Fever clinics need to find feverish visitors and disinfect corridors without putting more staff at risk. The product is a patrol robot with a thermal camera that can be raised and two disinfectant sprayers. It drives itself among patients, speaks and shows warnings, and flags people for a nurse to check.

The buyer supplies hospital equipment. It rents the robots out and repairs them in its own workshops, so one technician with hand tools must reach the electronics from one side. Some clinics want screening only, so the spray equipment must come off without tools. Staff must be able to wheel the robot away with its power off. Mist settles on it, and it is wiped daily with alcohol and chlorine cleaners.

The maker builds service machines in small series. Tooling must pay for itself over about 900 robots, and assembly is by hand.

| Need | Target or limit |
|---|---|
| Volume | 300 a year |
| Works cost | €9,000 |
| Doorways | 800 mm clear; turns round within one |
| Height, camera down | 1,500 mm at most |
| Camera height | adjustable by 650 mm, to 1.8 m or more, within 10 s |
| Camera aim | all round; 25° down to 50° up |
| Disinfectant | 2.5 litres or more in each sprayer, sprayed at 3 bar |
| Shift | 8 hours at 120 W average, 24 V supply |
| Speed | 0.8 m/s or more |
| Floor | ramps of 1 in 8, sills of 12 mm |
| Mass, tanks full | 75 kg at most |
| Steadiness | 15% of its weight, pushed at 1.25 m, does not tip it |
| Contact with people | stops before its padding is used up |
| Emergency stop | ISO 13850 |
| Existing docks | two sprung pins 44 mm apart, 114 mm above the floor, up to 15 N each; 29.4 V, 10 A |

The designer's answer:

## What doors, ramps and people ask

I take 66 kg with full tanks, or 650 N. A 1 in 8 ramp then pulls back with 81 N, and rolling adds about 13 N. The steadiness push is 0.15 × 650 × 1.25 = 122 N m. Turning in a doorway asks for a round plan with driven wheels on its middle line.

| Question | Option that loses | Why | Choice |
|---|---|---|---|
| Moving stages of the mast | one | 767 mm between deck and neck, less 650 mm of stroke, leaves 117 mm guided. 50 N at the lens loads the lower guide with 50 × 858/117 = 370 N | two of 375 mm; the worse lower guide sees 50 × 958/328 = 146 N |
| Drive wheels | fixed to the plate | at a ramp's foot they hang 162/8 × 232/394 = 12 mm clear | sprung, 20 mm down and 15 mm up |
| Liquid | tanks inside the body | 6 litres beside the boards, and not removable | outside, in pouches on a belt |
| Large covers | thermoformed sheet | trimming and bonded screw bosses cost hand work | injection moulding in aluminium tools |

## Keeping the drive wheels on the floor

Six casters stand under a 4 mm steel plate. Each 170 mm hub motor sits in a carrier that slides upright on two 12 mm shafts, so thrust takes no load off the casters. Two springs at about 1.08 N/mm, compressed 62 mm, give 134 N. With the carrier's own weight, each wheel presses with about 175 N.

The motors give 2 × 5/0.085 = 118 N against the 94 N needed. At the ramp's foot the springs have relaxed and the pair presses with about 300 N, so the full 94 N would need a friction of 0.31. Spring-applied brakes hold the same 118 N. A knob at the back releases them by cable, so staff can push the robot away.

## Raising the camera 750 mm

A ball screw lifts the middle tube. A steel rope over a sheave moves the inner tube twice as far. The head and inner stage, about 4.5 kg, count double; with 2 kg of middle stage the screw sees about 108 N. The 0.32 N m servo, through 2:1 and a 5 mm lead, gives about 680 N after losses of 15%. That leaves about 570 N for guide friction, which I can't work out. The rope only pulls, so on the way down the 44 N of head and inner stage must overcome it; both ways must be measured before release. The motor's 0.5 N m brake holds the load, which asks for 0.04 N m.

The tubes are drawn aluminium. Their acetal guides are milled to each lot of tube, with 0.5 mm of play. At full height the lens can sway about 3 mm each way.

## Aiming the head without winding up its cable

Pan uses a stepper and a 5:1 belt, rated at 1 N m; accelerating the 3 kg head takes about 0.1 N m. A slip ring in the hollow spindle carries its nine cores. A flat cable feeds it over a sheave that bends it to a radius of 26 mm, 13 times its thickness.

The camera hangs about 0.8 kg some 0.1 m ahead of the tilt axis, so tilt needs 0.8 N m. A 30:1 worm gives 1 N m and, at a lead angle of 3.6°, holds with the power off.

The camera makes 6 W. Through two 30 × 25 mm pads, a 2.5 mm plastic wall would cost about 50 K. The case is therefore cast aluminium, which spreads the heat and warms by about 11 K.

## Liquid that comes off with the belt

Each tank holds about 14,400 mm² × 210 mm = 3.0 litres. The belt closes with hook and loop and wedges on the body, which narrows upward. Each sprayer has its own pump and plugs into the robot's back. The price is width: about 720 mm over the pouches.

## Meeting people gently

A laser scanner looks out through the open slot between base and body. Sonars and a depth camera add to it, and eight sensors watch for edges. Within 0.4 m of anything seen, the robot creeps at 0.1 m/s. It then stops in 2 mm of reaction (20 ms) plus 4 mm of braking at 1.25 m/s². The bumper gives 8 mm after its switch trips. An obstacle that no sensor sees can use up that padding. The robot's sensors must therefore cover its full width and height, proven on glass and dark cloth, and each pouch needs switched padding, well under 30 mm thick so that the robot still turns in a doorway.

The stop button works through two channels and a safety relay. It cuts drives, head motors and pumps.

## Pieces at 300 a year

The cost aim decides the frame: laser-cut shelves on turned posts need no welding jig. It also decides the pod caps, louvre, clamps and charging block, which are printed because a mould for each would not pay over 900 robots.

| Pieces | Material | Process and what it asks |
|---|---|---|
| Base plate, guide brackets | mild steel S235 | laser; brackets bent |
| Deck, battery strap, fan bracket | steel DC01 | laser, bent, zinc plated |
| Upper shelves, head plates | aluminium 5052-H32 | laser; tabs bent up where needed |
| Wheel carriers, axle caps | aluminium 6061-T6 | milled, few set-ups |
| Mast tubes; guides | aluminium 6063-T6; acetal | sawn; milled |
| Worm; wheel | stainless 303; phosphor bronze | turned; hobbed |
| Body, base and head covers | PC-ABS V0 | moulded; bosses along the pull; two-part paint on the body |
| Camera case | aluminium A356 | investment cast |
| Charging block, louvre, clamps | PA12 | printed from powder |
| Bumper | EPDM | pressed; lip stripped off the core |
| Tanks; sprayer domes | PP; ABS | moulded |
| Belt, pouches | coated polyester | cut and sewn |

Hub motors, casters, screw, boards' plugs, battery and sensors are bought.

## Building and opening it

Drive units, posts and casters go on the plate, then the battery from below, the scanner, bumper and base shells. The lift is built on the bench and bolted to the deck. Shelves, boards and head follow. Front shells are screwed from the open back, and the rear shells close it.

For service the belt comes off, then four screws free each rear shell. The contactor and main fuse lie at the front, under a base shell held by two screws from below. The mast hides the two 10 A fuses and the router from the rear. The battery leaves downward, so the robot must go on a stand. On the power board, the 24 V supply and the computer's 12 V outlet are both two-way, 115 mm apart. So are the glow boards' 24 V and the pumps' 12 V outlets, 31 mm apart. With one kind of plug, assembly or a repair could cross them and burn a 12 V part. The 12 V outlets therefore take plugs of another pitch, which don't enter the 24 V sockets, nor 24 V plugs theirs.

## Check against the brief

| Target | Verdict |
|---|---|
| 300 a year; tooling, hand assembly | processes chosen for it; payback not costed |
| €9,000 | not costed; served by aluminium tools, printed fittings, laser-cut frame |
| 800 mm doorway | to be tested with padded pouches: as drawn, about 720 mm wide, about 740 mm turning circle with the hose |
| 1,500 mm height | met: 1,292 mm level, about 1,400 mm with the camera 60° up |
| Camera height | met: 750 mm of travel, axis at 1.98 m, 7.5 s at 100 mm/s; guide friction to be measured both ways |
| Camera aim | met: 360°, 30° down to 60° up |
| 2.5 litres each | met: 3.0 |
| 3 bar | to be tested: the pump gives 0.15 l/min. At 3 bar a 0.5 mm nozzle could pass 0.29, so the bore is 0.35 mm, which passes at most 0.14; the nozzle's losses, and what the pump gives against 3 bar, settle the true pressure |
| 8 hours at 120 W, 24 V | met by the power budget: 960 of 1,200 Wh, until the battery has lost a fifth of its capacity and must be changed |
| 0.8 m/s | met: 1.0 |
| 1 in 8 ramp | met in force; wet grip to be tested |
| 12 mm sill | wheel travel suffices; caster climb to be tested |
| 75 kg | met: estimated at 54 kg empty; 66 kg full is my upper figure |
| Steadiness | missed: about 105 N m backward and 110 forward. Sideways, with casters turned inward, 650 × 0.112 = 73 N m before lean and springs |
| Contact | missed: at 0.1 m/s it stops within 6 of the 8 mm, but an unseen obstacle can be met faster, and the pouches stand some 75 mm outside the bumper |
| ISO 13850 | to be tested; the only button is at the back, so its reach from the front must be assessed, and a second one added there if it falls short |
| Docks | spacing and height met: 44 mm apart at 114 mm. The pins' 2 × 15 N stays under the brakes' 118 N, and the battery, with seven groups of cells in series, takes 29.4 V at 10 A. The contacts lie 16 mm inside the bumper's edge, so the pins' reach is to be tested |
| Tool-free spray kit | met: plugs and hook and loop |
| One-sided access | missed: the contactor and main fuse are reached from the front, and the 10 A fuses and router stand beyond the mast; all must move to the rear, where their room has to be worked out |
| Moved with power off | met: brake release knob; rolling then takes about 13 N on the level |
| Cleaners | to be tested: the paint, and above all the acrylic window and screen frame, which alcohol can craze; also the mist that the fan draws in, which meets only a filter and the boards' coating |
| Fever and warnings | two speakers and a 12 inch display give the warnings; the thermal core's accuracy isn't specified yet, and must be, then tested on people |

The steadiness miss is my trade for a 570 mm base that moves easily between beds, but a robot falling on a patient is too high a price. The casters must stand further out on a larger base, their shortest lever above 122/650 = 0.19 m by what lean and springs take. Up to 720 mm it adds no width.

The model that follows doesn't have the larger base, the moved electronics, the padded pouches or the full sensor cover yet. Release waits for all of this:

1. Redraw the base, the places of the electronics, the pouches' padding and the sensors' cover, and push-test the robot.
2. Drive at test obstacles and try to cross the plugs.
3. Do the tests still open in the table, the emergency stop first.
4. Cost the robot against €9,000, and its tooling over 900 robots.

design.py (build123d, millimetres) builds the pieces and their assembly, and ends with product, the parts list, where each made piece names the folder of its shop programs. Part 1 of 6:

FILE: design.py
import functools
import math

from build123d import *


UP, DOWN, FRONT, BACK, RIGHT, LEFT = (0, 0, 1), (0, 0, -1), (0, -1, 0), (0, 1, 0), (1, 0, 0), (-1, 0, 0)
BASED, HUNG = (Align.CENTER, Align.CENTER, Align.MIN), (Align.CENTER, Align.CENTER, Align.MAX)
CUT, COMMON = Mode.SUBTRACT, Mode.INTERSECT
SIDES = (1, -1)
PITCH = {2.5: 0.45, 3: 0.5, 4: 0.7, 5: 0.8, 6: 1.0}
CLEAR = {2.5: 2.9, 3: 3.4, 4: 4.5, 5: 5.5, 6: 6.6}
CLINCH = {4: (5.4, 7.9, 2), 5: (6.4, 8.7, 2), 6: (8.7, 11, 4)}  # self-clinching nuts: hole, body, height
DRAFT, PRESS = 1, 0.014

# Body: the outline as (radius, height), and the flat that carries the screen
WALL, SEAM = 3, 0.4
LAP, LAP_PLAY = 2.8, 0.2  # at each seam a tongue of half the wall lies behind the other shell
BODY_Z, TRIM_Z, TRIM_H = 237, 675, 14
LOWER_ROWS = [(262.5, 220), (263, 237), (265, 300), (262, 388), (257, 430), (251.5, 470), (245.5, 510), (239, 546), (232, 575), (222.5, 605), (209, 638), (194.5, 675), (186, 698)]
UPPER_ROWS = [(195, 670), (191.5, 689), (180, 754), (166, 830), (157, 873), (143.5, 936), (135, 975), (128, 993), (117, 1004), (100, 1011), (75, 1017), (46, 1022)]
SCREEN_Y, SCREEN_Z, SCREEN_LEAN = -125, 855.5, 14
CHEST_SLOPE, BLEND = 0.68, 40
NECK_HOLE = 111
# Side pods: x of the face, height, and the flare as (depth, radius)
LOW_POD = (272, 348, [(3, 25), (7, 27.5), (12, 34), (18, 46)])
MID_POD = (241, 574, [(3, 24), (10, 27), (20, 35), (30, 48)])
TOP_POD = (180, 819, [(3, 31), (12, 37), (22, 52), (41, 76)])
CAP_BACK = 2.6  # from a pod's face to the back of its cap
WINDOW_Z, WINDOW_W, WINDOW_H, WINDOW_T, WINDOW_LEDGE = 604, 268, 73, 1.5, 5
DEPTH_EYE, TOF_EYE = (588, 66, 14), (618, 40, 14)  # height, width and height of each aperture
EYE_SEATS, EYE_LAND = {DEPTH_EYE: (-222, 21), TOF_EYE: (-209.5, 29)}, 2  # y and lean of the flat seat for each aperture's pane
BEZEL_T, PICTURE_W, PICTURE_H, SCREEN_EYE = 5, 148, 263, 147
BEZEL_FOOT = [(-98, -143), (0, -158), (98, -143)]
BEZEL_SIDE = [(98, -143), (100, -60), (99.5, 30), (96, 118), (90, 137), (78, 149), (47, 158), (0, 161)]
PILL_Z, PILL_W, PILL_H = 259, 9, 18
PAD_Y, PAD_Z, PAD_W, PAD_H, STOP_X, POWER_X, OUTLET_X = 185, 770, 172, 56, -26, 28, 68
VENT_Z, VENT_COUNT, VENT_STEP, VENT_W = 284, 7, 11, 100
RELEASE_X, RELEASE_Z, RELEASE_D, RELEASE_BACK = -78, 320, 30, 40  # the knob that frees the wheel brakes

# Base
BASE_Z, BASE_TOP, BASE_R, BASE_TOP_R = 92.5, 203, 272.5, 270
BASE_HOLE, SCANNER_SLOT, KERB_H, SKIRT_BOSS = 302, 53, 3, 12
BUMPER_Z, BUMPER_TOP, BUMPER_R = 58, 92, 285
BUMPER_WALL, BUMPER_ROOF, FOAM_T, TAPE_T, TAPE_H, TAPE_ARC = 1.5, 2, 10, 4.8, 14, 178
BAND_Z, BAND_H, BAND_R, BAND_T, BAND_HALF, BAND_CORNER, INSERT_PLAY = 162.5, 45, 271, 1.5, 72, 14, 0.4
SONAR_ANGLES, SONAR_W, SONAR_H = (-60, -30, 0, 30, 60), 43, 23
PANE_ANGLE, PANE_W, PANE_H = 45, 54, 39
LIDAR_Y, LIDAR_Z = -222, 163
RING_R, RING_Z, RING_T, RING_WAIST, RING_BOSS_R = 258, 238, 3, 150, 195
CHARGE_W, CHARGE_H, CHARGE_Y, CONTACT_X, CONTACT = 100, 54, 269, 22, (32, 16, 5)

# Chassis
PLATE_Z, PLATE_T, PLATE_R = 96, 4, 266
PLATE_TOP = PLATE_Z + PLATE_T
HOOP_H, HOOP_T = 34, 2
WHEEL_D, WHEEL_W, TRACK, AXLE_D, AXLE_FLAT = 170, 50, 400, 16, 6.3
AXLE_Z = WHEEL_D / 2
BRAKE_D, BRAKE_T, LEVER_BOX = 76, 16, (28, 12)  # the box on the can, in which a Bowden cable pulls the release lever: length and height
# Each drive wheel slides up and down on two shafts, so that its thrust takes no load off the casters
CARRIER_X, CARRIER_W, CARRIER_L, AXLE_CAP_T = 142, 28, 116, 12
DROOP, BUMP = 20, 15  # the foot of a slope of 1 in 7 takes 14 mm of droop, its crest 10 mm of bump
GUIDE_Y, GUIDE_D, GUIDE_FOOT, GUIDE_L = 42, 12, 40, 150
BUSHING_D, BUSHING_L, BUSHING_GRIP, BUFFER_T = 21, 57, 43.4, 3  # LM12LUU, and the length between its circlips
SEAT_T, SPRING_FREE, SPRING_D, SPRING_WIRE, SPRING_COILS = 2, 128, 21, 1.8, 14
CASTER_D, CASTER_TRAIL, CASTER_HOLES = 75, 28, 45
CASTERS = [(0, -190), (140, -140), (-140, -140), (140, 140), (-140, 140), (0, 204)]
BATTERY, BATTERY_Z, PAD_T, STRAP_Y = (170, 180, 155), 42, 3, 30
POST_D, TIER = 16, 210
DRIVER_Y, DRIVER_Z, CONTACTOR_AT, FUSE_AT, SWITCH_AT = 182, PLATE_TOP + 20, (72, -165), (-72, -165), (-98, -218)

# Frame. A shelf: height, radius, and the x and y of the front and of the rear tabs that carry the shells
# The front tabs stand outside the rear ones and all units, so that a straight driver reaches their screws from the back
SHELF_T, TAB_W, TAB_H, TAB_HOLE = 3, 22, 32, 22
DECK = (256, 245, (222, -112), (150, 190))
MID_SHELF = (DECK[0] + SHELF_T + TIER, 235, (205, -108), (150, 175))
WAIST = (MID_SHELF[0] + SHELF_T + TIER, 176, (148, -86), (125, 113))
TOP_SHELF = (WAIST[0] + SHELF_T + TIER, 138, (108, -66), (86, 92))
DECK_TOP, MID_TOP, WAIST_TOP, TOP_TOP = (s[0] + SHELF_T for s in (DECK, MID_SHELF, WAIST, TOP_SHELF))
EYE_Y, FAN_Y, FAN_Z, BRANCH_FUSE_Y = -181, 236, 318, -98
COMPUTER_Y, ROUTER_Y, BOARD_X, LIFT_DRIVER_X, REGULATOR_X, SAFETY_AT = 140, -80, 148, -160, 175, (-142, -108)
POWER_BOARD, MOTION_BOARD, HEAD_BOARD, GLOW_BOARD, LAMP_BOARD, BOARD_T = (84, 130), (84, 130), (76, 48), (150, 16), (34, 18), 1.6
GLOW_R, VESA, VESA_DROP = 207, 75, 40
# The middle of each socket on its board
POWER_SOCKETS = {"supply": (-33, -46), "button": (-33, -29), "safety": (-33, -2), "spray": (-33, 16), "coil": (-33, 32), "glow": (-33, 47), "scanner": (20, -56),
                 "router": (34, -46), "motion": (34, -26), "head": (34, -2), "fan": (34, 16), "display": (34, 31), "computer": (34, 47)}
MOTION_SOCKETS = {"upper limit": (-34, -47), "power": (-34, -28), "wheels": (-34, -8), "lift": (-34, 8), "lower limit": (-34, 26), "computer": (-34, 45),
                  "band": (34, -44), "right speaker": (34, -24), "left speaker": (34, -10), "right pods": (34, 12), "left pods": (34, 34), "rear": (34, 49)}
HEAD_SOCKETS = {"pan": (-23, 0), "mast": (-1, 0), "tilt": (13, 0), "camera": (25, 0)}
GLOW_SOCKET_X, LAMP_SOCKET = 70, (8, -3)

# Lift. A tube: width, depth, wall, corner radius, foot, top
# The tubes are drawn, to 0.2; guides and spigots are milled to the measured size of each lot of tube, with these plays
STROKE, SLIDE_PLAY, PLUG_PLAY = 375, 0.5, 0.3
FOOT_W, FOOT_T, PLUG_H = 120, 12, 18
OUTER_TUBE = (90, 90, 3, 5, DECK_TOP + FOOT_T, 1003)
MIDDLE_TUBE = (70, 70, 2, 4, 333, 1026)
INNER_TUBE = (50, 40, 2, 4, 393, 1050)
SHOE_T, SHOE_PLUG, COLLAR_TOP, COLLAR_D, BUFFER_H = 12, 16, 1024, 110, 32
SCREW_D, SCREW_LEAD, NUT_FLANGE, NUT_L, STOP_D, STOP_T = 16, 5, 10, 42, 20, 5
NUT_Z = MIDDLE_TUBE[4] - SHOE_T - NUT_FLANGE
SCREW_TOP = NUT_Z + NUT_L + STROKE
LIFT_TEETH, LIFT_MOTOR_X, LIFT_BELT_Z, BELT_TAKE_UP = (16, 32), 91.6, 232, 3
SHEAVE_Z, SHEAVE_R, SHEAVE_W, SHEAVE_Y, STUD_HEAD = 970, 22, 9, 28, 16
CABLE_T, CABLE_R = 2, 26  # the flat head cable, 6.5 wide, and its radius on its own sheave: 13 thicknesses
CABLE_SHEAVE_Z = SHEAVE_Z + SHEAVE_R - CABLE_R
GUARD_D, GUARD_WALL, GUARD_SEAT, GUARD_TOP = 25, 1.5, 20, SCREW_TOP + 16
# Studs like the sheaves' stop the inner stage, and keep rope and cable in their grooves
STOP_STUD_Z, KEEPER_Z = INNER_TUBE[4] + STROKE + STUD_HEAD / 2, SHEAVE_Z + SHEAVE_R + 7.7
# A magnet, shut in between the middle shoe and its tube, closes a reed switch some 8 mm before each end stop
MAGNET_AT, MAGNET_D, MAGNET_L = ((PLUG_PLAY - MIDDLE_TUBE[0]) / 2 + MIDDLE_TUBE[2], 14, MIDDLE_TUBE[4] + SHOE_PLUG / 2), 10, 5
REED_Y, REED_T, REED_HOLES = MAGNET_AT[1] - 7, 7, [(8.5, 7), (-8.5, 7)]
LIMIT_Z = (MAGNET_AT[2] - 6, MAGNET_AT[2] + STROKE + 6)

# Head
NECK_Z, NECK_TOP, NECK_D, NECK_TOP_D = 1026, 1096, 105, 109
CAP_Z, CAP_T, CAP_D = INNER_TUBE[5], 6, 96
HOUSING_Z, HOUSING_SEAM, HOUSING_TOP, HOUSING_W, HOUSING_FRONT, HOUSING_BACK, COVER_T = 1097, 1140, 1183, 136, -60, 76, 2.5
SEAM_DIP, SEAM_HALF = 8, 38
HUB_Z, HEAD_PLATE_Z, HEAD_T, PAN_CLIP_Z, SPINDLE_TOP = 1066, 1106, 3, 1124, 1128
PAN_TEETH, PAN_MOTOR_Y, PAN_BELT_Z, PAN_PLATE_Z, TILT_PLATE_Z = (16, 80), 47.7, 1111, 1129, 1169
HUB_FLANGE, HOME_Y = 72, -33
HOME_MAGNET, HOME_MAGNET_D, HOME_MAGNET_L = (8, -22), 8, 5  # on the fixed pulley's flange, by one end of the reed
SLIP_RING_D, SLIP_RING_Z, SLIP_RING_L, SLIP_RING_NOSE = 22, 1070, 40, 6
TILT_Y, TILT_Z, TILT_DRAWN, TILT_RANGE = -36, 1232, 4, (-30, 60)
WORM_MODULE, WHEEL_TEETH, WORM_PITCH_D, BACKLASH = 1, 30, 16, 0.15
WORM_Y = TILT_Y + (WORM_MODULE * WHEEL_TEETH + WORM_PITCH_D) / 2
WORM_LEAD = math.pi * WORM_MODULE
WORM_ANGLE = math.degrees(math.atan(WORM_MODULE / WORM_PITCH_D))
YOKE_X, YOKE_T, YOKE_TOP, KNUCKLE_X, KNUCKLE_BACK, EAR_X = 19, 8, 1260, 29.8, 45, 31
TILT_BEARING = (15, 24, 5)
TILT_PLATE_TOP = TILT_PLATE_Z + HEAD_T
DOME_Z, DOME_R = 1244, 48
# Camera: lengths count from the tilt axis
CAMERA_W, CAMERA_H, CAMERA_TAIL, SHIELD_TAIL, SHIELD_EDGE = 96, 88, 44, 56, 6
FACE_AT, FACE_T, EYE_X, EYE_UP, LENS_D, LAMP_X, LAMP_DOWN = 162, 6, 20, 5, 34, 6.5, 30
CHASSIS_AT = CAMERA_TAIL + COVER_T + 60

# Spray kit
BELT_Z, BELT_SIDE_TOP, BELT_FRONT_TOP, BELT_NOTCH, BELT_R, BELT_LEAN, CLOTH, BINDING_W = 388, 546, 556, 533, 262.1, 7, 1, 10
SPRAYER_ANGLE, SPRAYER_Z, POUCH_HALF, POUCH_H = 22, 408, 48.5, 188
TANK_W, TANK_L, TANK_H, TANK_T, TANK_RIM = 94, 190, 214, 2, 3
FILLER_Y, FILLER_Z, FILLER_D, FILLER_H = -62, 262, 64, 32
GRIP_Y, GRIP_Z, GRIP_D, WAND_RISE, WAND_SWIVEL = 48, 328, 22, 54, 25


def four(x, y):
    return [(x, y), (-x, y), (-x, -y), (x, -y)]


def ring_of(radius, count, start=0):
    return [(radius * math.cos(a), radius * math.sin(a)) for a in (math.radians(start + 360 * k / count) for k in range(count))]


def shifted(spots, x, y):
    return [(u + x, v + y) for u, v in spots]


def both_sides(spots):
    return [(s * x, y) for s in SIDES for x, y in spots]


def level(spots, z):
    return [(x, y, z) for x, y in spots]


def at(point, way=UP):
    """A place whose z axis points along way."""
    return Location(Plane(point, z_dir=way))


SKIRT_POSTS = four(200, 108)
DECK_POSTS = [*four(105, 60), (0, 124), (0, -124)]
FRAME_POSTS = four(80, 70)
LIDAR_POSTS = [(42, -228), (-42, -228), (0, -152)]
RING_BOSSES = ring_of(RING_BOSS_R, 4, 45)
TRIM_EARS = [(168, 0), (0, 168), (-168, 0)]
TUB_SCREWS, LID_SCREWS = [(46, 58), (-46, 58), (46, -40), (-46, -40)], [(37, 5), (-37, 5), (37, -28), (-37, -28)]
SCREEN = Location((0, SCREEN_Y, SCREEN_Z)) * Rot(90 - SCREEN_LEAN, 0, 0)
CAMERA = Location((0, TILT_Y, TILT_Z)) * Rot(90 + TILT_DRAWN, 0, 0)


def holes(d, depth, spots, way=UP):
    """Plain holes that enter a face which looks along way."""
    with Locations(*[at(p, way) for p in spots]):
        Cylinder(d / 2, depth, align=HUNG, mode=CUT)


def tapped(m, depth, spots, way=UP):
    """Blind threads, with the core hole three pitches deeper."""
    holes(m, depth, spots, way)
    holes(m - PITCH[m], depth + 3 * PITCH[m], spots, way)


def clinch_holes(m, t, spots, way=UP):
    holes(CLINCH[m][0], t, spots, way)


def slots(d, t, spots, rotation=0):
    """Through a plate that lies on z = 0, for taking up a belt."""
    with BuildSketch(mode=Mode.PRIVATE) as sketch, Locations(*spots):
        SlotCenterToCenter(BELT_TAKE_UP, d, rotation=rotation)
    extrude(sketch.sketch, t, mode=CUT)


def countersunk(m, depth, spots, way=UP):
    """For ISO 10642 heads."""
    holes(CLEAR[m], depth, spots, way)
    with Locations(*[at(p, way) for p in spots]):
        Cone(CLEAR[m] / 2, 1.12 * m, 1.12 * m - CLEAR[m] / 2, align=HUNG, mode=CUT)


def block(x0, x1, y0, y1, z0, z1, mode=Mode.ADD):
    with Locations(((x0 + x1) / 2, (y0 + y1) / 2, (z0 + z1) / 2)):
        Box(abs(x1 - x0), abs(y1 - y0), abs(z1 - z0), mode=mode)


def pegs(d, height, spots, way=UP):
    with Locations(*[at(p, way) for p in spots]):
        Cylinder(d / 2, height, align=BASED)


def turned(*outline):
    """A solid of revolution about z from its (radius, z) corners."""
    with BuildPart() as part:
        with BuildSketch(Plane.XZ):
            Polygon(*outline, align=None)
        revolve(axis=Axis.Z)
    return part.part


def rounded(corners):
    """A face from (x, y) or (x, y, radius) corners."""
    with BuildSketch() as sketch:
        with BuildLine():
            Polyline(*[c[:2] for c in corners], close=True)
        make_face()
        for x, y, r in (c for c in corners if len(c) > 2):
            fillet(sketch.vertices().sort_by_distance((x, y, 0))[0], r)
    return sketch.face()


def bent(line, t, width, plane=Plane.YZ):
    """Sheet of thickness t, left of the corners in line, with inner bend radius t; centred across plane."""
    points = [Vector(*p) for p in line]
    ways = [(b - a).normalized() for a, b in zip(points, points[1:])]
    lefts = [Vector(-w.Y, w.X) for w in ways]
    near, far = [line[0]], [tuple(points[0] + lefts[0] * t)[:2]]
    for p, a, b in zip(points[1:-1], lefts, lefts[1:]):
        turns_left = a.cross(b).Z > 0
        near.append((p.X, p.Y, 2 * t if turns_left else t))
        far.append((*tuple(p + (a + b) * (t / (1 + a.dot(b))))[:2], t if turns_left else 2 * t))
    face = plane * rounded([*near, line[-1], tuple(points[-1] + lefts[-1] * t)[:2], *far[::-1]])
    return Solid.extrude(face.translate(plane.z_dir * (-width / 2)), plane.z_dir * width)


# ---------------------------------------------------------------- Body shells

def inset_curve(rows, inset, count):
    """Even points on the curve through rows, moved to its left by inset."""
    curve = Edge.make_spline([Vector(*p) for p in rows])
    spots = [(curve @ (k / (count - 1)), curve % (k / (count - 1))) for k in range(count)]
    return [(p.X - inset * t.Y, p.Y + inset * t.X) for p, t in spots]


def flat_depth(z, inset):
    """How far ahead of the axis the screen's plane lies at the height z, and how far z is below the trim's top, from where the chest runs out."""
    slope, knee = math.tan(math.radians(SCREEN_LEAN)), TRIM_Z + TRIM_H
    return 1.5 - SCREEN_Y + slope * (SCREEN_Z - z) - inset * math.hypot(1, slope), knee - z


def girth(r, z, inset, chest, reach=100):
    """Points round the body from -reach to reach degrees off the front: a circle that blends into the flat."""
    flat, below = flat_depth(z, inset)
    if chest:
        flat += (CHEST_SLOPE - math.tan(math.radians(SCREEN_LEAN))) * below - 0.15 * inset
    turns = [math.radians(a) for a in range(-reach, reach + 1, 4)]
    radii = [r / (1 + (r * max(math.cos(a), 0) / flat) ** BLEND) ** (1 / BLEND) for a in turns]
    return [Vector(q * math.sin(a), -q * math.cos(a), z) for q, a in zip(radii, turns)]


def pod(size, inset):
    """A side pod on the +x side; with an inset, the room in it, which runs out through its face."""
    face_x, z, flare = size
    curve = inset_curve(flare, -inset, 7)
    seat, back = flare[0][1] - inset, flare[-1][0] + 25
    with BuildPart() as part:
        with BuildSketch(Plane.XZ):
            with BuildLine():
                line = [(face_x - d, z + r) for d, r in [(flare[0][0], seat), *curve[1:]]]
                Spline(*line)
                Polyline(line[-1], (face_x - back, line[-1][1]), (face_x - back, z), (face_x + 2 * inset, z), (face_x + 2 * inset, z + seat), line[0])
            make_face()
        revolve(axis=Axis((0, 0, z), RIGHT))
    return part.part


@functools.cache
def hull(upper, front, inset):
    """The smooth lower or upper body: for the front, a half that runs a little past its seam; for the rear, the full round."""
    outline = inset_curve(UPPER_ROWS if upper else LOWER_ROWS, inset, 34 if upper else 22)
    if front:
        lines = [girth(r, z, inset, not upper) for r, z in outline]
        return Solid.make_loft([Wire([Edge.make_spline(p, parameters=list(range(len(p)))), Edge.make_line(p[-1], p[0])]) for p in lines])
    with BuildPart() as part:
        with BuildSketch(Plane.XZ.rotated((0, 0, -90))):
            with BuildLine():
                Spline(*outline)
                Polyline(outline[-1], (0, outline[-1][1]), (0, outline[0][1]), outline[0])
            make_face()
        revolve(axis=Axis.Z)
    return part.part


@functools.cache
def form(upper, front, inset):
    """The hull with its pods, and at the back of the chest the pad for the buttons."""
    with BuildPart() as part:
        add(hull(upper, front, inset))
        for size in [TOP_POD] if upper else [LOW_POD, MID_POD]:
            add(pod(size, inset).rotate(Axis((0, 0, size[1]), RIGHT), -90 if front else 90))
            add(pod(size, inset).rotate(Axis((0, 0, size[1]), RIGHT), 90 if front else -90).rotate(Axis.Z, 180))
        if upper and not front:
            with BuildSketch(Plane.XZ.offset(inset - PAD_Y)), Locations((0, PAD_Z)):
                SlotOverall(PAD_W - 2 * inset, PAD_H - 2 * inset)
            extrude(amount=45, taper=-8)
    return part.part


def shell_bosses(upper, front):
    """Where the shell's four bosses meet the frame's tabs."""
    return [(x, y, size[0] + TAB_HOLE) for size in ((WAIST, TOP_SHELF) if upper else (DECK, MID_SHELF)) for x, y in both_sides([size[2 if front else 3]])]


def boss_cones(upper, front, d, start=0.0, flare=1.4):
    way = FRONT if front else BACK
    return [Solid.make_cone(d / 2, d / 2 + flare, 80, Plane(Vector(p) + Vector(way) * start, z_dir=way)) for p in shell_bosses(upper, front)]


def seam_face(upper, inset):
    """The body's section at its seam."""
    return section(form(upper, False, inset), Plane.XZ.offset(-SEAM), mode=Mode.PRIVATE).face()


def seam_lap(upper, inset, length):
    """The inner part of the wall at the seam, drawn out toward the front."""
    faces = (seam_face(upper, inset) & seam_face(upper, 0)).cut(seam_face(upper, WALL + (length > LAP) * 0.5)).faces()
    return [Solid.extrude(face, (0, -length, 0)) for face in faces]


def half_shell(upper, front):
    """A moulded half: the wall, with screw bosses along the pull. The rear half's tongue lies in a rebate of the front half."""
    z0, z1 = (TRIM_Z + TRIM_H + SEAM, 1100) if upper else (BODY_Z, TRIM_Z - SEAM)
    side = -1 if front else 1
    with BuildPart() as room:
        add(form(upper, front, WALL))
        add([boss.cut(core) for boss, core in zip(boss_cones(upper, front, 9), boss_cones(upper, front, 4.9, -1, -0.75))] if front else boss_cones(upper, front, 13), mode=CUT)
    with BuildPart() as part:
        add(form(upper, front, 0))
        block(-300, 300, side * SEAM, side * 300, z0 - 20, z1 + 20, COMMON)
        add(room.part, mode=CUT)
        if front:
            add(seam_lap(upper, (WALL - LAP_PLAY) / 2, LAP + 2 * SEAM), mode=CUT)
        else:
            add(seam_lap(upper, (WALL + LAP_PLAY) / 2, LAP))
        block(-300, 300, -300, 300, z0, z1, COMMON)
        if upper:
            holes(NECK_HOLE, 40, [(0, 0, 1040)])
        if front:
            holes(5, 10, shell_bosses(upper, front), BACK)
        else:
            add(boss_cones(upper, front, 8.5, WALL), mode=CUT)
            holes(CLEAR[4], WALL, shell_bosses(upper, front), FRONT)
    return part.part


def oval(grow):
    """The chest window's outline, drawn out toward the front."""
    with BuildPart() as part:
        with BuildSketch(Plane.XZ.offset(120)), Locations((0, WINDOW_Z)):
            SlotOverall(WINDOW_W + 2 * grow, WINDOW_H + 2 * grow)
        extrude(amount=140)
    return part.part


def make_lower_front():
    with BuildPart() as part:
        add(half_shell(False, True))
        add(oval(0.5).cut(hull(False, True, WINDOW_T + 0.1)), mode=CUT)
        add(oval(-WINDOW_LEDGE), mode=CUT)
        with BuildSketch(Plane.XZ.offset(LOWER_ROWS[1][0])), Locations((0, PILL_Z)):  # the small oval recess over the scanner
            SlotOverall(PILL_H, PILL_W, rotation=90)
        extrude(amount=5, mode=CUT)
    return part.part


def make_lower_rear():
    with BuildPart() as part:
        add(half_shell(False, False))
        with BuildSketch(Plane.XZ.offset(-220)), Locations(*[(0, VENT_Z + k * VENT_STEP) for k in range(VENT_COUNT)]):
            SlotOverall(VENT_W, 5)
        extrude(amount=-60, mode=CUT)
        holes(RELEASE_D + 1.5, 50, [(RELEASE_X, 280, RELEASE_Z)], BACK)  # for the brake release
    return part.part


def make_vent_louvre():
    """Its blades slope down and outward, and shed what runs down the shell"""
    low, high, face = VENT_Z - 12, VENT_Z + VENT_COUNT * VENT_STEP - 2, 276
    with BuildPart() as part:
        with BuildSketch(Plane.YZ):
            add(rounded([(250, low), (face, low), (face, high - 12, 4), (262, high), (250, high)]))
        extrude(amount=VENT_W / 2 + 5, both=True)
        with BuildSketch(Plane.YZ), Locations(*[(264, VENT_Z + k * VENT_STEP + 0.5) for k in range(VENT_COUNT - 1)]):
            Polygon((-10, -4), (0, -4), (14, -15), (14, -7), (0, 4), (-10, 4), align=None)
        extrude(amount=VENT_W / 2 + 1, both=True, mode=CUT)
        add(hull(False, False, 0), mode=CUT)
    return part.part


def bezel_outline(grow=0.0, squash=1.0, drop=0.0):
    place = lambda x, y: (x + grow * x / 100, (y + grow * y / 160) * squash - drop * (y < -100))
    side = [place(*p) for p in BEZEL_SIDE]
    with BuildSketch() as sketch:
        with BuildLine():
            ThreePointArc(*[place(*p) for p in BEZEL_FOOT])
            Spline(*side, *[(-x, y) for x, y in side[-2::-1]])
        make_face()
        fillet(sketch.vertices(), 9)
    return sketch.face()


def make_upper_front():
    lean = math.radians(SCREEN_LEAN)
    with BuildPart() as part:
        add(half_shell(True, True))
        opening = Plane((0, -70, SCREEN_Z), x_dir=RIGHT, z_dir=FRONT) * bezel_outline(0.7, math.cos(lean), BEZEL_T * math.sin(lean))
        extrude(opening, 120, dir=FRONT, mode=CUT)
    return part.part


def make_upper_rear():
    with BuildPart() as part:
        add(half_shell(True, False))
        holes(22.3, WALL + 1, [(STOP_X, PAD_Y, PAD_Z)], BACK)  # IEC 60947-5-1 panel hole
        holes(19.2, WALL + 1, [(POWER_X, PAD_Y, PAD_Z)], BACK)
        holes(8.2, WALL + 1, [(s * OUTLET_X, PAD_Y, PAD_Z) for s in SIDES], BACK)  # for the sprayers' leads
    return part.part


def eye_seat(eye):
    y, lean = EYE_SEATS[eye]
    return Location((0, y, eye[0])) * Rot(90 - lean, 0, 0)


def eye_prism(eye, grow, taper):
    z, w, h = eye
    with BuildPart() as part:
        with BuildSketch(Plane.XZ.offset(12 - EYE_SEATS[eye][0])), Locations((0, z)):
            SlotOverall(w + 2 * grow, h + 2 * grow)
        extrude(amount=-24, taper=taper)
    return part.part


def make_chest_window():
    """Behind each aperture stands a collar, on which a clear pane is sealed."""
    with BuildPart() as part:
        add(hull(False, True, 0))
        add(oval(0), mode=COMMON)
        add(hull(False, True, WINDOW_T), mode=CUT)
        for eye in EYE_SEATS:
            add(eye_prism(eye, EYE_LAND + 0.4, DRAFT).split(Plane(eye_seat(eye))) & hull(False, True, WINDOW_T / 3))
            add(eye_prism(eye, -0.2, -DRAFT), mode=CUT)
    return part.part


def eye_pane(eye):
    _, w, h = eye
    with BuildPart() as part:
        with BuildSketch():
            SlotOverall(w + 2 * EYE_LAND, round((h + 2 * EYE_LAND) / math.cos(math.radians(EYE_SEATS[eye][1]))))
        extrude(amount=WINDOW_T)
    return part.part


def make_lower_pane():
    return eye_pane(DEPTH_EYE)


def make_upper_pane():
    return eye_pane(TOF_EYE)


def trim_body(inset, z0, z1):
    r0, r1 = dict((z, r) for r, z in LOWER_ROWS)[TRIM_Z], dict((z, r) for r, z in UPPER_ROWS)[TRIM_Z + TRIM_H]
    rings = [girth(r0 + (r1 - r0) * (z - TRIM_Z) / TRIM_H - inset, z, inset, True, 180)[:-1] for z in (z0, z1)]
    return Solid.make_loft([Wire([Edge.make_spline(p[45:] + p[:45], periodic=True)]) for p in rings], ruled=True)


TRIM_PLAY, TRIM_LIP = 0.8, 1.8


def trim_lip(inset, z0, z1):
    """The trim's upper outline, drawn straight up."""
    top = TRIM_Z + TRIM_H
    return Solid.extrude(trim_body(inset, TRIM_Z, top).faces().sort_by(Axis.Z)[-1].translate((0, 0, z0 - top)), (0, 0, z1 - z0))


def make_waist_trim():
    top = TRIM_Z + TRIM_H
    with BuildPart() as part:
        add(trim_body(0, TRIM_Z, top))
        add(trim_lip(WALL + TRIM_PLAY, top - 1, top + LAP))  # a lip behind the chest's lower edge
        add(trim_body(WALL, TRIM_Z - 1, top - 2), mode=CUT)
        add(trim_lip(WALL + TRIM_PLAY + TRIM_LIP, TRIM_Z, top + LAP + 1), mode=CUT)
        with BuildSketch(Plane.XY.offset(WAIST_TOP)):  # ears
            for x, y in TRIM_EARS:
                with Locations((x * 1.04, y * 1.04)):
                    RectangleRounded(32, 16, 2, rotation=90 * (x == 0))
        extrude(amount=TRIM_Z + TRIM_H - WAIST_TOP, taper=-2)
        holes(CLEAR[4], 5, level(TRIM_EARS, TRIM_Z + TRIM_H))
    return part.part


def make_screen_bezel():
    with BuildPart() as part:
        extrude(bezel_outline(), BEZEL_T, dir=DOWN)
        with BuildSketch():
            RectangleRounded(PICTURE_W + 0.6, PICTURE_H + 0.6, 1)
            with Locations((0, SCREEN_EYE)):
                Circle(2.5)
        extrude(amount=-BEZEL_T, mode=CUT)
    return part.part


def pod_face(size):
    """A cap for a pod: its spigot lies in the half bores of both shells."""
    r = size[2][0][1]
    seat = r - WALL - 0.1
    return turned((0, 0.4), (seat - 0.6, 0.4), (seat, -0.2), (seat, -4), (seat - 2, -4), (seat - 2, -CAP_BACK), (0, -CAP_BACK))


def make_sonar_cap():
    with BuildPart() as part:
        add(pod_face(LOW_POD))
        holes(16.2, 4, [(0, 0, 1)])
    return part.part


def make_air_grille():
    with BuildPart() as part:
        add(pod_face(MID_POD))
        holes(2.5, 4, level([(0, 0), *ring_of(6, 6), *ring_of(12, 12)], 1))
    return part.part


def make_speaker_grille():
    with BuildPart() as part:
        add(pod_face(TOP_POD))
        holes(2.5, 4, level([(0, 0), *ring_of(6, 6), *ring_of(12, 12), *ring_of(18, 18)], 1))
    return part.part


# ---------------------------------------------------------------- Base

def base_body(inset, z0):
    r0 = BASE_R + (BASE_R - BASE_TOP_R) * (BASE_Z - z0) / (BASE_TOP - BASE_Z)
    with BuildPart() as part:
        with BuildSketch(Plane.XZ.rotated((0, 0, 90))):
            add(rounded([(0, z0), (r0 - inset, z0), (BASE_TOP_R - inset, BASE_TOP - inset, 5 - inset), (0, BASE_TOP - inset)]))
        revolve(axis=Axis.Z)
    return part.part


def band_outline(grow):
    """The sensor band as seen from the side, drawn out along x."""
    end = (BAND_R - BAND_T) * math.cos(math.radians(BAND_HALF)) - 2 * grow
    with BuildPart() as part:
        with BuildSketch(Plane.YZ), Locations((-end - 150, BAND_Z)):
            RectangleRounded(300, BAND_H + 2 * grow, BAND_CORNER - 2)
        extrude(amount=320, both=True)
    return part.part


def band_recess():
    with BuildPart() as part:
        add(band_outline(0.4))
        Cylinder(BAND_R - BAND_T - 0.05, 300, align=BASED, rotation=(0, 0, 90), mode=CUT)
        with BuildSketch(Plane.XZ.offset(20)):  # windows for the sensors' bodies
            for angle, half in [*((a, 4.3) for a in SONAR_ANGLES), *((s * PANE_ANGLE, 3) for s in SIDES)]:
                xs = [r * math.sin(math.radians(angle + s * half)) for r in (265, 270) for s in SIDES]
                with Locations(((min(xs) + max(xs)) / 2, BAND_Z)):
                    RectangleRounded(max(xs) - min(xs), 20, 2)
        extrude(amount=270)
    return part.part


def base_opening(grow, side):
    """The hole in the base's top; at the front it runs on round the scanner"""
    with BuildSketch(Plane.XY.offset(BASE_TOP - WALL)) as sketch:
        Circle(BASE_HOLE / 2 + grow)
        if side < 0:
            with Locations((0, LIDAR_Y / 2)):
                SlotCenterToCenter(-LIDAR_Y, SCANNER_SLOT + 2 * grow, rotation=90)
    return sketch.sketch.face()


def base_lap(inset, y0):
    with BuildPart() as part:
        add(base_body(inset, BASE_Z - 1))
        block(-300, 300, y0, SEAM, BASE_Z, 300, COMMON)
    return part.part


def skirt_posts(side):
    return [(x, y) for x, y in SKIRT_POSTS if y * side > 0]


def base_half(side):
    """Each half stands on two posts, and slides off with them after two screws from below. A kerb keeps spills out of its hole."""
    under = BASE_TOP - WALL
    with BuildPart() as part:
        add(base_body(0, BASE_Z))
        extrude(base_opening(2, side), WALL + KERB_H)
        block(-300, 300, side * SEAM, side * 300, 0, 300, COMMON)
        if side < 0:
            add(base_lap((WALL - LAP_PLAY) / 2, -LAP), mode=CUT)
        else:
            add(base_lap((WALL + LAP_PLAY) / 2, SEAM - LAP))
        add(base_body(WALL, BASE_Z - 1), mode=CUT)
        extrude(base_opening(0, side), WALL + KERB_H, mode=CUT)
        with Locations(*level(skirt_posts(side), under)):
            Cone(6.5, 6.8, SKIRT_BOSS, align=HUNG)
        holes(7, SKIRT_BOSS - 0.5, level(skirt_posts(side), under - SKIRT_BOSS), DOWN)
    return part.part


def make_base_front():
    with BuildPart() as part:
        add(base_half(-1))
        add(band_recess(), mode=CUT)
    return part.part


def make_base_rear():
    with BuildPart() as part:
        add(base_half(1))
        with BuildSketch(Plane.XZ.offset(-250)):  # notch for the charging block
            Polygon(*[(s * (CHARGE_W / 2 + w), z) for s, w, z in ((-1, 3, BASE_Z - 1), (1, 3, BASE_Z - 1), (1, 1, PLATE_TOP + CHARGE_H + 1), (-1, 1, PLATE_TOP + CHARGE_H + 1))], align=None)
        extrude(amount=-30, mode=CUT)
    return part.part


def wrapped(prism, outer_r, t):
    """What a prism cuts from a thin cylinder about z."""
    with BuildPart() as hoop:
        Cylinder(outer_r, 200, rotation=(0, 0, 90))
        Cylinder(outer_r - t, 200, rotation=(0, 0, 90), mode=CUT)
    return hoop.part & prism


def radial(sketch, angle):
    """A prism of the sketch that points outward, angle degrees off the front."""
    return Solid.extrude(Plane.XZ.offset(200) * sketch.face(), (0, -100, 0)).rotate(Axis.Z, angle)


def make_sensor_band():
    end = BAND_HALF - math.degrees(BAND_H / 2 / BAND_R)
    with BuildSketch() as tip:
        RectangleRounded(BAND_H, BAND_H, BAND_CORNER)
    with BuildSketch() as sonar:
        SlotOverall(SONAR_W + INSERT_PLAY, SONAR_H + INSERT_PLAY)
    with BuildSketch() as pane:
        RectangleRounded(PANE_W + INSERT_PLAY, PANE_H + INSERT_PLAY, 1)
    with BuildPart() as blank:
        Cylinder(300, BAND_H, 2 * end, rotation=(0, 0, -90 - end), align=(None, None, None))
    with BuildPart() as outline:
        add(blank.part.translate((0, 0, -BAND_H / 2)))
        add([radial(tip, s * end) for s in SIDES])
    with BuildPart() as part:
        add(wrapped(outline.part, BAND_R, BAND_T))
        add([*(radial(sonar, a) for a in SONAR_ANGLES), *(radial(pane, s * PANE_ANGLE) for s in SIDES)], mode=CUT)
    return part.part


def make_sensor_pane():
    with BuildSketch() as pane:
        RectangleRounded(PANE_W, PANE_H, 1)
    with BuildPart() as part:
        add(wrapped(radial(pane, 0), BAND_R, BAND_T))
    return part.part


FOAM_R, TAPE_R, LIP_INSIDE = PLATE_R + BUMPER_WALL, PLATE_R + BUMPER_WALL + FOAM_T, PLATE_R + BUMPER_WALL + FOAM_T + TAPE_T + 0.1
BUMPER_SECTION = [(PLATE_R, BUMPER_Z + 4), (FOAM_R, BUMPER_Z + 4), (FOAM_R, BUMPER_TOP - BUMPER_ROOF, 2.5), (LIP_INSIDE, BUMPER_TOP - BUMPER_ROOF, 6), (LIP_INSIDE, BUMPER_Z + 9, 11), (BUMPER_R - 5.7, BUMPER_Z),
                  (BUMPER_R - 3.5, BUMPER_Z), (BUMPER_R, BUMPER_Z + 9, 14), (BUMPER_R - 0.4, BUMPER_TOP, 8), (PLATE_R, BUMPER_TOP)]


def bumper_blank():
    """A thin channel, open downward. Its lip lies on the tape switches, which trip within 1.5 mm; the foam behind them then gives 8 mm more."""
    with BuildPart() as part:
        with BuildSketch(Plane.XZ.rotated((0, 0, 90))):
            add(rounded(BUMPER_SECTION))
        revolve(axis=Axis.Z)
    return part.part


TAPE_ANGLE, TAPE_Z, TAPE_HOLE_D = 113, BUMPER_Z + 18, 9  # where the rear tape's lead goes in through foam, bumper and hoop; the front tape's lies opposite
TAPE_HOLES = [((x, y, TAPE_Z), (u, v, 0)) for (x, y), (u, v) in zip(ring_of(PLATE_R - 0.5, 2, TAPE_ANGLE), ring_of(-1, 2, TAPE_ANGLE))]


def make_bumper():
    with BuildPart() as part:
        add(bumper_blank())
        for spot, way in TAPE_HOLES:
            holes(TAPE_HOLE_D, 4, [spot], way)
    return part.part


def make_light_ring():
    """Opal ceiling and inner wall of the scanner's slot."""
    top, foot = RING_Z + RING_T, BASE_TOP + 0.5
    with BuildPart() as part:
        with BuildSketch(Plane.XZ.rotated((0, 0, 90))):
            add(rounded([(RING_WAIST - 4, foot), (RING_WAIST - 1, foot), (RING_WAIST + 1, RING_Z, 5), (RING_R, RING_Z), (RING_R, top), (RING_WAIST - 1.8, top, 8)]))
        revolve(axis=Axis.Z)
        with Locations(*level(RING_BOSSES, top)):
            Cone(4.3, 4, DECK[0] - top, align=BASED)
        holes(3.2, DECK[0] - top + 0.5, level(RING_BOSSES, DECK[0]))
    return part.part


# ---------------------------------------------------------------- Neck, head covers and camera

NECK_FLOOR, NECK_SCREWS = CAP_Z + CAP_T, ring_of(40, 4, 0)


def make_neck():
    r0, r1 = NECK_D / 2, NECK_TOP_D / 2
    with BuildPart() as part:
        add(turned((r0 - 2, NECK_Z), (r0 - 0.6, NECK_Z), (r0, NECK_Z + 1), (r1, NECK_TOP), (r1 - COVER_T, NECK_TOP), (r0 - 1.6, NECK_FLOOR + COVER_T), (33, NECK_FLOOR + COVER_T), (33, NECK_FLOOR), (r0 - 2.4, NECK_FLOOR)))
        holes(CLEAR[4], COVER_T, level(NECK_SCREWS, NECK_FLOOR + COVER_T))
    return part.part


def housing_body(inset, start, end):
    """The pan housing's plan at the height start, drafted toward end."""
    half, front, back = HOUSING_W / 2 - inset, HOUSING_FRONT + inset, HOUSING_BACK - inset
    with BuildPart() as part:
        with BuildSketch(Plane.XY.offset(start)) as plan:
            with BuildLine():
                ThreePointArc((-half, front + 13), (0, front), (half, front + 13))
                Polyline((half, front + 13), (half, back), (-half, back), (-half, front + 13))
            make_face()
            fillet(plan.vertices(), 20 - inset)
        extrude(amount=end - start, taper=DRAFT)
        fillet(part.faces().sort_by(Axis.Z)[-1 if end > start else 0].edges(), 3.5 - inset)
    return part.part


def below_seam(gap):
    """All under the housing's seam, which dips across the front."""
    low, high = HOUSING_SEAM + gap, HOUSING_SEAM + SEAM_DIP + gap
    with BuildPart() as part:
        with BuildSketch(Plane.XZ):
            Polygon((-120, 1000), (120, 1000), (120, high), (SEAM_HALF + 14, high), (SEAM_HALF, low), (-SEAM_HALF, low), (-SEAM_HALF - 14, high), (-120, high), align=None)
        extrude(amount=120, both=True)
    return part.part


def cups(d, depth, spots, way):
    """Drafted cones that reach from a wall, along way, to a floor of diameter d."""
    return [Solid.make_cone(d / 2 + depth * math.tan(math.radians(2)), d / 2, depth, Plane(p, z_dir=way)) for p in spots]


def tub(inset):
    """The lower half of the pan housing, less the wells for its screws."""
    wells = cups(8.2 + 2 * inset, HEAD_PLATE_Z - COVER_T + inset - HOUSING_Z, level(TUB_SCREWS, HOUSING_Z), UP)
    return housing_body(inset, HOUSING_SEAM + SEAM_DIP, HOUSING_Z + inset).cut(*wells)


def lid(inset):
    return housing_body(inset, HOUSING_SEAM, HOUSING_TOP - inset)


def seam_tongue(inset, height):
    """All that lies deeper than inset under the housing's outside, up to a height over its seam"""
    with BuildPart() as part:
        extrude(housing_body(inset, HOUSING_SEAM, HOUSING_TOP).faces().sort_by(Axis.Z)[0], SEAM_DIP + 5, dir=UP)
        add(below_seam(height), mode=COMMON)
    return part.part


def make_pan_housing():
    with BuildPart() as part:
        add(tub(0))
        add(tub(COVER_T), mode=CUT)
        add(below_seam(-0.3), mode=COMMON)
        add(seam_tongue(COVER_T / 2 + LAP_PLAY, 2).cut(seam_tongue(COVER_T - 0.05, 3), below_seam(-0.8)))
        holes(78, COVER_T, [(0, 0, HOUSING_Z)], DOWN)
        holes(CLEAR[4], COVER_T, level(TUB_SCREWS, HEAD_PLATE_Z))
    return part.part


CAMERA_CABLE = (-40, -16)


def make_pan_lid():
    with BuildPart() as part:
        add(lid(0))
        add(lid(COVER_T), mode=CUT)
        add(below_seam(0.3), mode=CUT)
        add(seam_tongue(COVER_T / 2, 2.4), mode=CUT)
        with Locations(*level(LID_SCREWS, TILT_PLATE_TOP)):  # bosses
            Cone(3.4, 3.6, HOUSING_TOP - TILT_PLATE_TOP - 1, align=BASED)
        with BuildSketch(Plane.XY.offset(HOUSING_TOP)), Locations((0, TILT_Y + 10.5)):  # for the yoke
            RectangleRounded(2 * (YOKE_X + YOKE_T) + 1, 55, 1)
        extrude(amount=-COVER_T, mode=CUT)
        holes(8.2, COVER_T, level([CAMERA_CABLE], HOUSING_TOP))  # for the camera's M8 socket
        holes(CLEAR[3], HOUSING_TOP - TILT_PLATE_TOP, level(LID_SCREWS, HOUSING_TOP))
    return part.part


def knuckle(inset, past=0):
    """The camera's stand: a knuckle over the tilt gear, and the round dome behind it; past runs it out through its open back and underside."""
    front, top, back, foot = TILT_Y - 20.5 + inset, YOKE_TOP + 6 - inset, KNUCKLE_BACK + past, HOUSING_TOP - past
    with BuildPart() as part:
        with BuildSketch(Plane.YZ):
            add(rounded([(front, foot), (back, foot), (back, top + 2), (TILT_Y + 5 + inset / 2, top, 12 - inset), (front, TILT_Z + 9 - inset / 3, 20 - inset)]))
        extrude(amount=40, both=True)
        with BuildSketch(Plane.XY.offset(foot)):
            Polygon(*[(s * (knuckle_half(y) - inset), y) for s, y in ((1, -70), (1, back), (-1, back), (-1, -70))], align=None)
        extrude(amount=120, mode=COMMON)
        with BuildSketch(Plane.YZ):
            with BuildLine():
                arc = ThreePointArc((-20 + inset, DOME_Z + 20 - inset / 2), (-2 + inset / 2, DOME_Z + 39 - 0.9 * inset), (22, DOME_Z + DOME_R - 0.5 - inset))
                Polyline(arc @ 1, (back, DOME_Z + DOME_R - inset + past / 44), (back, DOME_Z), (-20 + inset, DOME_Z), arc @ 0)
            make_face()
        revolve(axis=Axis((0, 0, DOME_Z), BACK))
    return part.part

def knuckle_half(y):
    return KNUCKLE_X + (y - TILT_Y) * math.tan(math.radians(0.6))


COVER_SCREW, WHEEL_SCREW_X, COVER_BACK_T = (-42, 1196), 12.5, 2
COVER_POSTS = [(s * (YOKE_X + YOKE_T / 2), 0, 1238) for s in SIDES]  # in the cheeks' rear edges
# Drilled after moulding: the shaft, the screws, and the breather on top
COVER_HOLES = [*((d, (s * knuckle_half(y), y, z), (s, 0, 0)) for s in SIDES for d, (y, z) in ((15, (TILT_Y, TILT_Z)), (CLEAR[3], COVER_SCREW))), (5, (0, 33, DOME_Z + DOME_R), UP)]


def tilt_cover_blank():
    with BuildPart() as part:
        add(knuckle(0))
        add(knuckle(COVER_T, 5), mode=CUT)
    return part.part


def make_tilt_cover():
    with BuildPart() as part:
        add(tilt_cover_blank())
        for d, spot, way in COVER_HOLES:
            holes(d, 5, [tuple(Vector(spot) + Vector(way))], way)
    return part.part


def make_cover_back():
    """Closes the back of the tilt cover, and comes off with two screws for the worm's grease and the shaft's set screw"""
    with BuildPart() as part:
        extrude(knuckle(0).faces().sort_by(Axis.Y)[-1], COVER_BACK_T, dir=BACK)
        holes(CLEAR[4], COVER_BACK_T, [(x, KNUCKLE_BACK + COVER_BACK_T, z) for x, _, z in COVER_POSTS], BACK)
    return part.part


def camera_section(z, w, h):
    """Fuller on top than below."""
    turns = [2 * math.pi * (k - 6) / 24 for k in range(24)]
    points = []
    for a in turns:
        n = 3.2 + 0.3 * math.sin(a)
        r = (abs(math.cos(a) * 2 / w) ** n + abs(math.sin(a) * 2 / h) ** n) ** (-1 / n)
        points.append(Vector(r * math.cos(a), r * math.sin(a), z))
    return Wire([Edge.make_spline(points, periodic=True, parameters=list(range(25)))])


def camera_body(inset, z0, z1):
    """The case's form from z0 to z1 ahead of the tilt axis: drafted, and drawn in toward its tail."""
    def size(z, full, less, run):
        drawn = less * math.exp((CAMERA_TAIL - z) / run)
        return full - 2 * (FACE_AT - z) * math.tan(math.radians(DRAFT)) - drawn - 2 * inset * math.hypot(1, drawn / run / 2)
    stations = range(CAMERA_TAIL - 2, FACE_AT + 20, 9)
    form = Solid.make_loft([camera_section(z, size(z, CAMERA_W, 17, 12), size(z, CAMERA_H, 30, 14)) for z in stations])
    return form & Solid.make_box(120, 120, z1 - z0, Plane((-60, -60, z0)))


FORK_SCREWS, CASE_CABLE = [(18, 0), (-18, 0)], (-11, -19.2)


def make_camera_case():
    """Of aluminium, as it is the camera's heat sink: 6 W warm it by 11 K, and the chassis by 7 K more."""
    with BuildPart() as part:
        add(camera_body(0, CAMERA_TAIL, FACE_AT))
        add(camera_body(COVER_T, CAMERA_TAIL + COVER_T, FACE_AT + 1), mode=CUT)
        holes(CLEAR[4], COVER_T, level(FORK_SCREWS, CAMERA_TAIL), DOWN)
        holes(7, COVER_T, level([CASE_CABLE], CAMERA_TAIL), DOWN)
    return part.part


def under_shield(rise=0.0):
    with BuildPart() as part:
        with BuildSketch(Plane.YZ):
            Polygon((SHIELD_EDGE + rise, 20), (SHIELD_EDGE + rise, FACE_AT - 8), (SHIELD_EDGE + rise + 24, FACE_AT + 4), (SHIELD_EDGE + rise + 24, 200), (-80, 200), (-80, 20), align=None)
        extrude(amount=80, both=True)
    return part.part


def make_sun_shield():
    with BuildPart() as part:
        add(camera_body(-2.1, SHIELD_TAIL, FACE_AT + 3))
        add(camera_body(-0.1, SHIELD_TAIL - 1, FACE_AT + 4), mode=CUT)
        add(under_shield(), mode=CUT)
    return part.part


LENS_SEAT, LAMP_POSTS = FACE_AT + 2.3, [(s * 14, 5 - LAMP_DOWN) for s in SIDES]


def make_camera_face():
    front, back, w, h = FACE_AT + FACE_T, FACE_AT + 2.5, CAMERA_W, CAMERA_H
    form = lambda *rows: Solid.make_loft([camera_section(z, w - e, h - e) for z, e in rows], ruled=True)
    eyes = [(s * EYE_X, EYE_UP) for s in SIDES]
    with BuildPart() as part:
        add(form((FACE_AT, 0.4), (front - 2, 0.6), (front, 3.4)))
        add(form((FACE_AT - 2, 2 * COVER_T + 0.6), (FACE_AT, 2 * COVER_T + 0.4)))  # lip
        add(form((FACE_AT - 3, 2 * COVER_T + 3), (back, 2 * COVER_T + 3.4)), mode=CUT)
        add(cups(LENS_D + 3, 2.3, level(eyes, back + 0.3), DOWN))
        add(cups(4.2, 8.5, level(LAMP_POSTS, back), DOWN))  # for the lamp board
        with BuildSketch(Plane.XY.offset(front)) as goggles:
            with Locations(*eyes):
                Circle(22)
            with Locations((0, EYE_UP)):
                Rectangle(2 * EYE_X, 30)
            fillet([v for v in goggles.vertices() if abs(v.X) < EYE_X], 4)
            with Locations((0, -LAMP_DOWN)):
                SlotOverall(27, 13)
        extrude(amount=-1.2, mode=CUT)
        holes(LENS_D + 0.4, front - LENS_SEAT, level(eyes, front))
        holes(LENS_D - 5, FACE_T, level(eyes, front))
        holes(10.2, FACE_T, [(s * LAMP_X, -LAMP_DOWN, front) for s in SIDES])
        holes(1.8, 6, level(LAMP_POSTS, FACE_AT - 6), DOWN)
    return part.part


# ---------------------------------------------------------------- Spray kit

BELT_SLOPE = math.tan(math.radians(BELT_LEAN))
BELT_OPEN = 0.5  # degrees, each side of the closure at the back


def belt_top(angle):
    step = min(max((17 - abs(angle)) / 8, 0), 1)
    rise = (BELT_FRONT_TOP - BELT_SIDE_TOP) * max(math.cos(math.radians(angle)), 0) ** 2
    return BELT_SIDE_TOP + rise - (BELT_FRONT_TOP - BELT_NOTCH) * step * step * (3 - 2 * step)


def belt_radius(z, layer):
    return BELT_R + layer * CLOTH / math.cos(math.radians(BELT_LEAN)) - (z - BELT_Z) * BELT_SLOPE


BELT_STATIONS = [*range(0, 9, 3), *range(9, 19), *range(21, 195, 6)]


def cloth_band(layer, low, high, start, end):
    """Cloth on the belt's cone between the heights low(angle) and high(angle), layer thicknesses out."""
    angles = sorted({start, end, *(s * a for a in BELT_STATIONS for s in SIDES if start + 1 < s * a < end - 1)})

    def edge(height, out):
        spots = [(belt_radius(height(a), layer) + out * math.cos(lean), math.radians(a), height(a) + out * math.sin(lean)) for a in angles]
        return Edge.make_spline([Vector(r * math.sin(a), -r * math.cos(a), z) for r, a, z in spots], parameters=angles)
    lean = math.radians(BELT_LEAN)
    edges = [edge(low, 0), edge(low, CLOTH), edge(high, CLOTH), edge(high, 0)]
    sides = [Face.make_surface_from_curves(a, b) for a, b in zip(edges, edges[1:] + edges[:1])]
    ends = [Face(Wire.make_polygon([e @ t for e in edges])) for t in (0, 1)]
    with BuildPart() as part:
        add(Solid(Shell(sides + ends)).fix())
    return part.part


CLOTH_BANDS = {"Belt": (0, lambda a: BELT_Z, belt_top, BELT_OPEN - 180, 180 - BELT_OPEN),
               "Upper binding": (1, lambda a: belt_top(a) - BINDING_W, belt_top, -88, 88),
               "Lower binding": (1, lambda a: BELT_Z, lambda a: BELT_Z + BINDING_W, BELT_OPEN - 180, 180 - BELT_OPEN),
               "Belt closure": (1, lambda a: BELT_Z + BINDING_W + 2, lambda a: BELT_SIDE_TOP - 2, 168, 192)}


def make_belt():
    return cloth_band(*CLOTH_BANDS["Belt"])


def make_upper_binding():
    return cloth_band(*CLOTH_BANDS["Upper binding"])


def make_lower_binding():
    return cloth_band(*CLOTH_BANDS["Lower binding"])


def make_belt_closure():
    """Hook-and-loop flap over the ends of the belt"""
    return cloth_band(*CLOTH_BANDS["Belt closure"])


def sprayer_place(side):
    """x outward, z up the belt's slope, the filler toward the front."""
    foot = Pos(belt_radius(SPRAYER_Z, 1), 0, SPRAYER_Z) * Rot(0, -BELT_LEAN, 0) * Pos(POUCH_HALF, 0, 0)
    return Rot(0, 0, SPRAYER_ANGLE if side > 0 else 180 - SPRAYER_ANGLE) * foot


# Pouch: how far it stands out, half its length, and the radii of its outer corners, its inner corners and the side that lies on the belt
POUCH_OUT, POUCH_END, POUCH_R, POUCH_INNER_R, POUCH_WRAP_R, SEAM_X = 50.5, 100, 36, 12, 400, -38
POUCH_GAP = 0.2  # the wall's ends meet under a seam tape


def pouch_path():
    """The wall's outside, anticlockwise from its seam: straights as (length, 0), bends as (radius, angle)."""
    flat, r = 2, POUCH_INNER_R
    wrap = math.asin((POUCH_END - r - flat) / (POUCH_WRAP_R + r))
    corner_x = r * math.cos(wrap) - POUCH_HALF - POUCH_WRAP_R * (1 - math.cos(wrap))
    flat /= math.cos(wrap)
    corner_x -= flat * math.sin(wrap)
    outer, turn = POUCH_OUT - POUCH_R, math.degrees(wrap)
    return [(outer - SEAM_X, 0), (POUCH_R, 90), (2 * (POUCH_END - POUCH_R), 0), (POUCH_R, 90), (outer - corner_x, 0), (r, 90 + turn), (flat, 0), (POUCH_WRAP_R, -2 * turn), (flat, 0), (r, 90 + turn), (SEAM_X - corner_x, 0)]


def pouch_plan(inset):
    with BuildSketch() as sketch:
        with BuildLine():
            spot, way = Vector(SEAM_X, inset - POUCH_END), Vector(RIGHT)
            for size, angle in pouch_path():
                edge = JernArc(spot, way, size - math.copysign(1, angle) * inset, angle) if angle else Line(spot, spot + way * size)
                spot, way = edge @ 1, edge % 1
        make_face()
    return sketch.face()


def pouch_band(inset, low, high):
    """Cloth round the pouch; inset is that of its outer face."""
    with BuildPart() as part:
        extrude(pouch_plan(inset).cut(pouch_plan(inset + CLOTH)).translate((0, 0, low)), high - low, dir=UP)
        block(SEAM_X - POUCH_GAP, SEAM_X, -POUCH_END - 3, 3 - POUCH_END, low, high, CUT)
    return part.part


def make_pouch():
    """The wall, one panel of cloth."""
    return pouch_band(0, 0, POUCH_H)


def make_pouch_floor():
    with BuildPart() as part:
        extrude(pouch_plan(0), CLOTH, dir=DOWN)
    return part.part
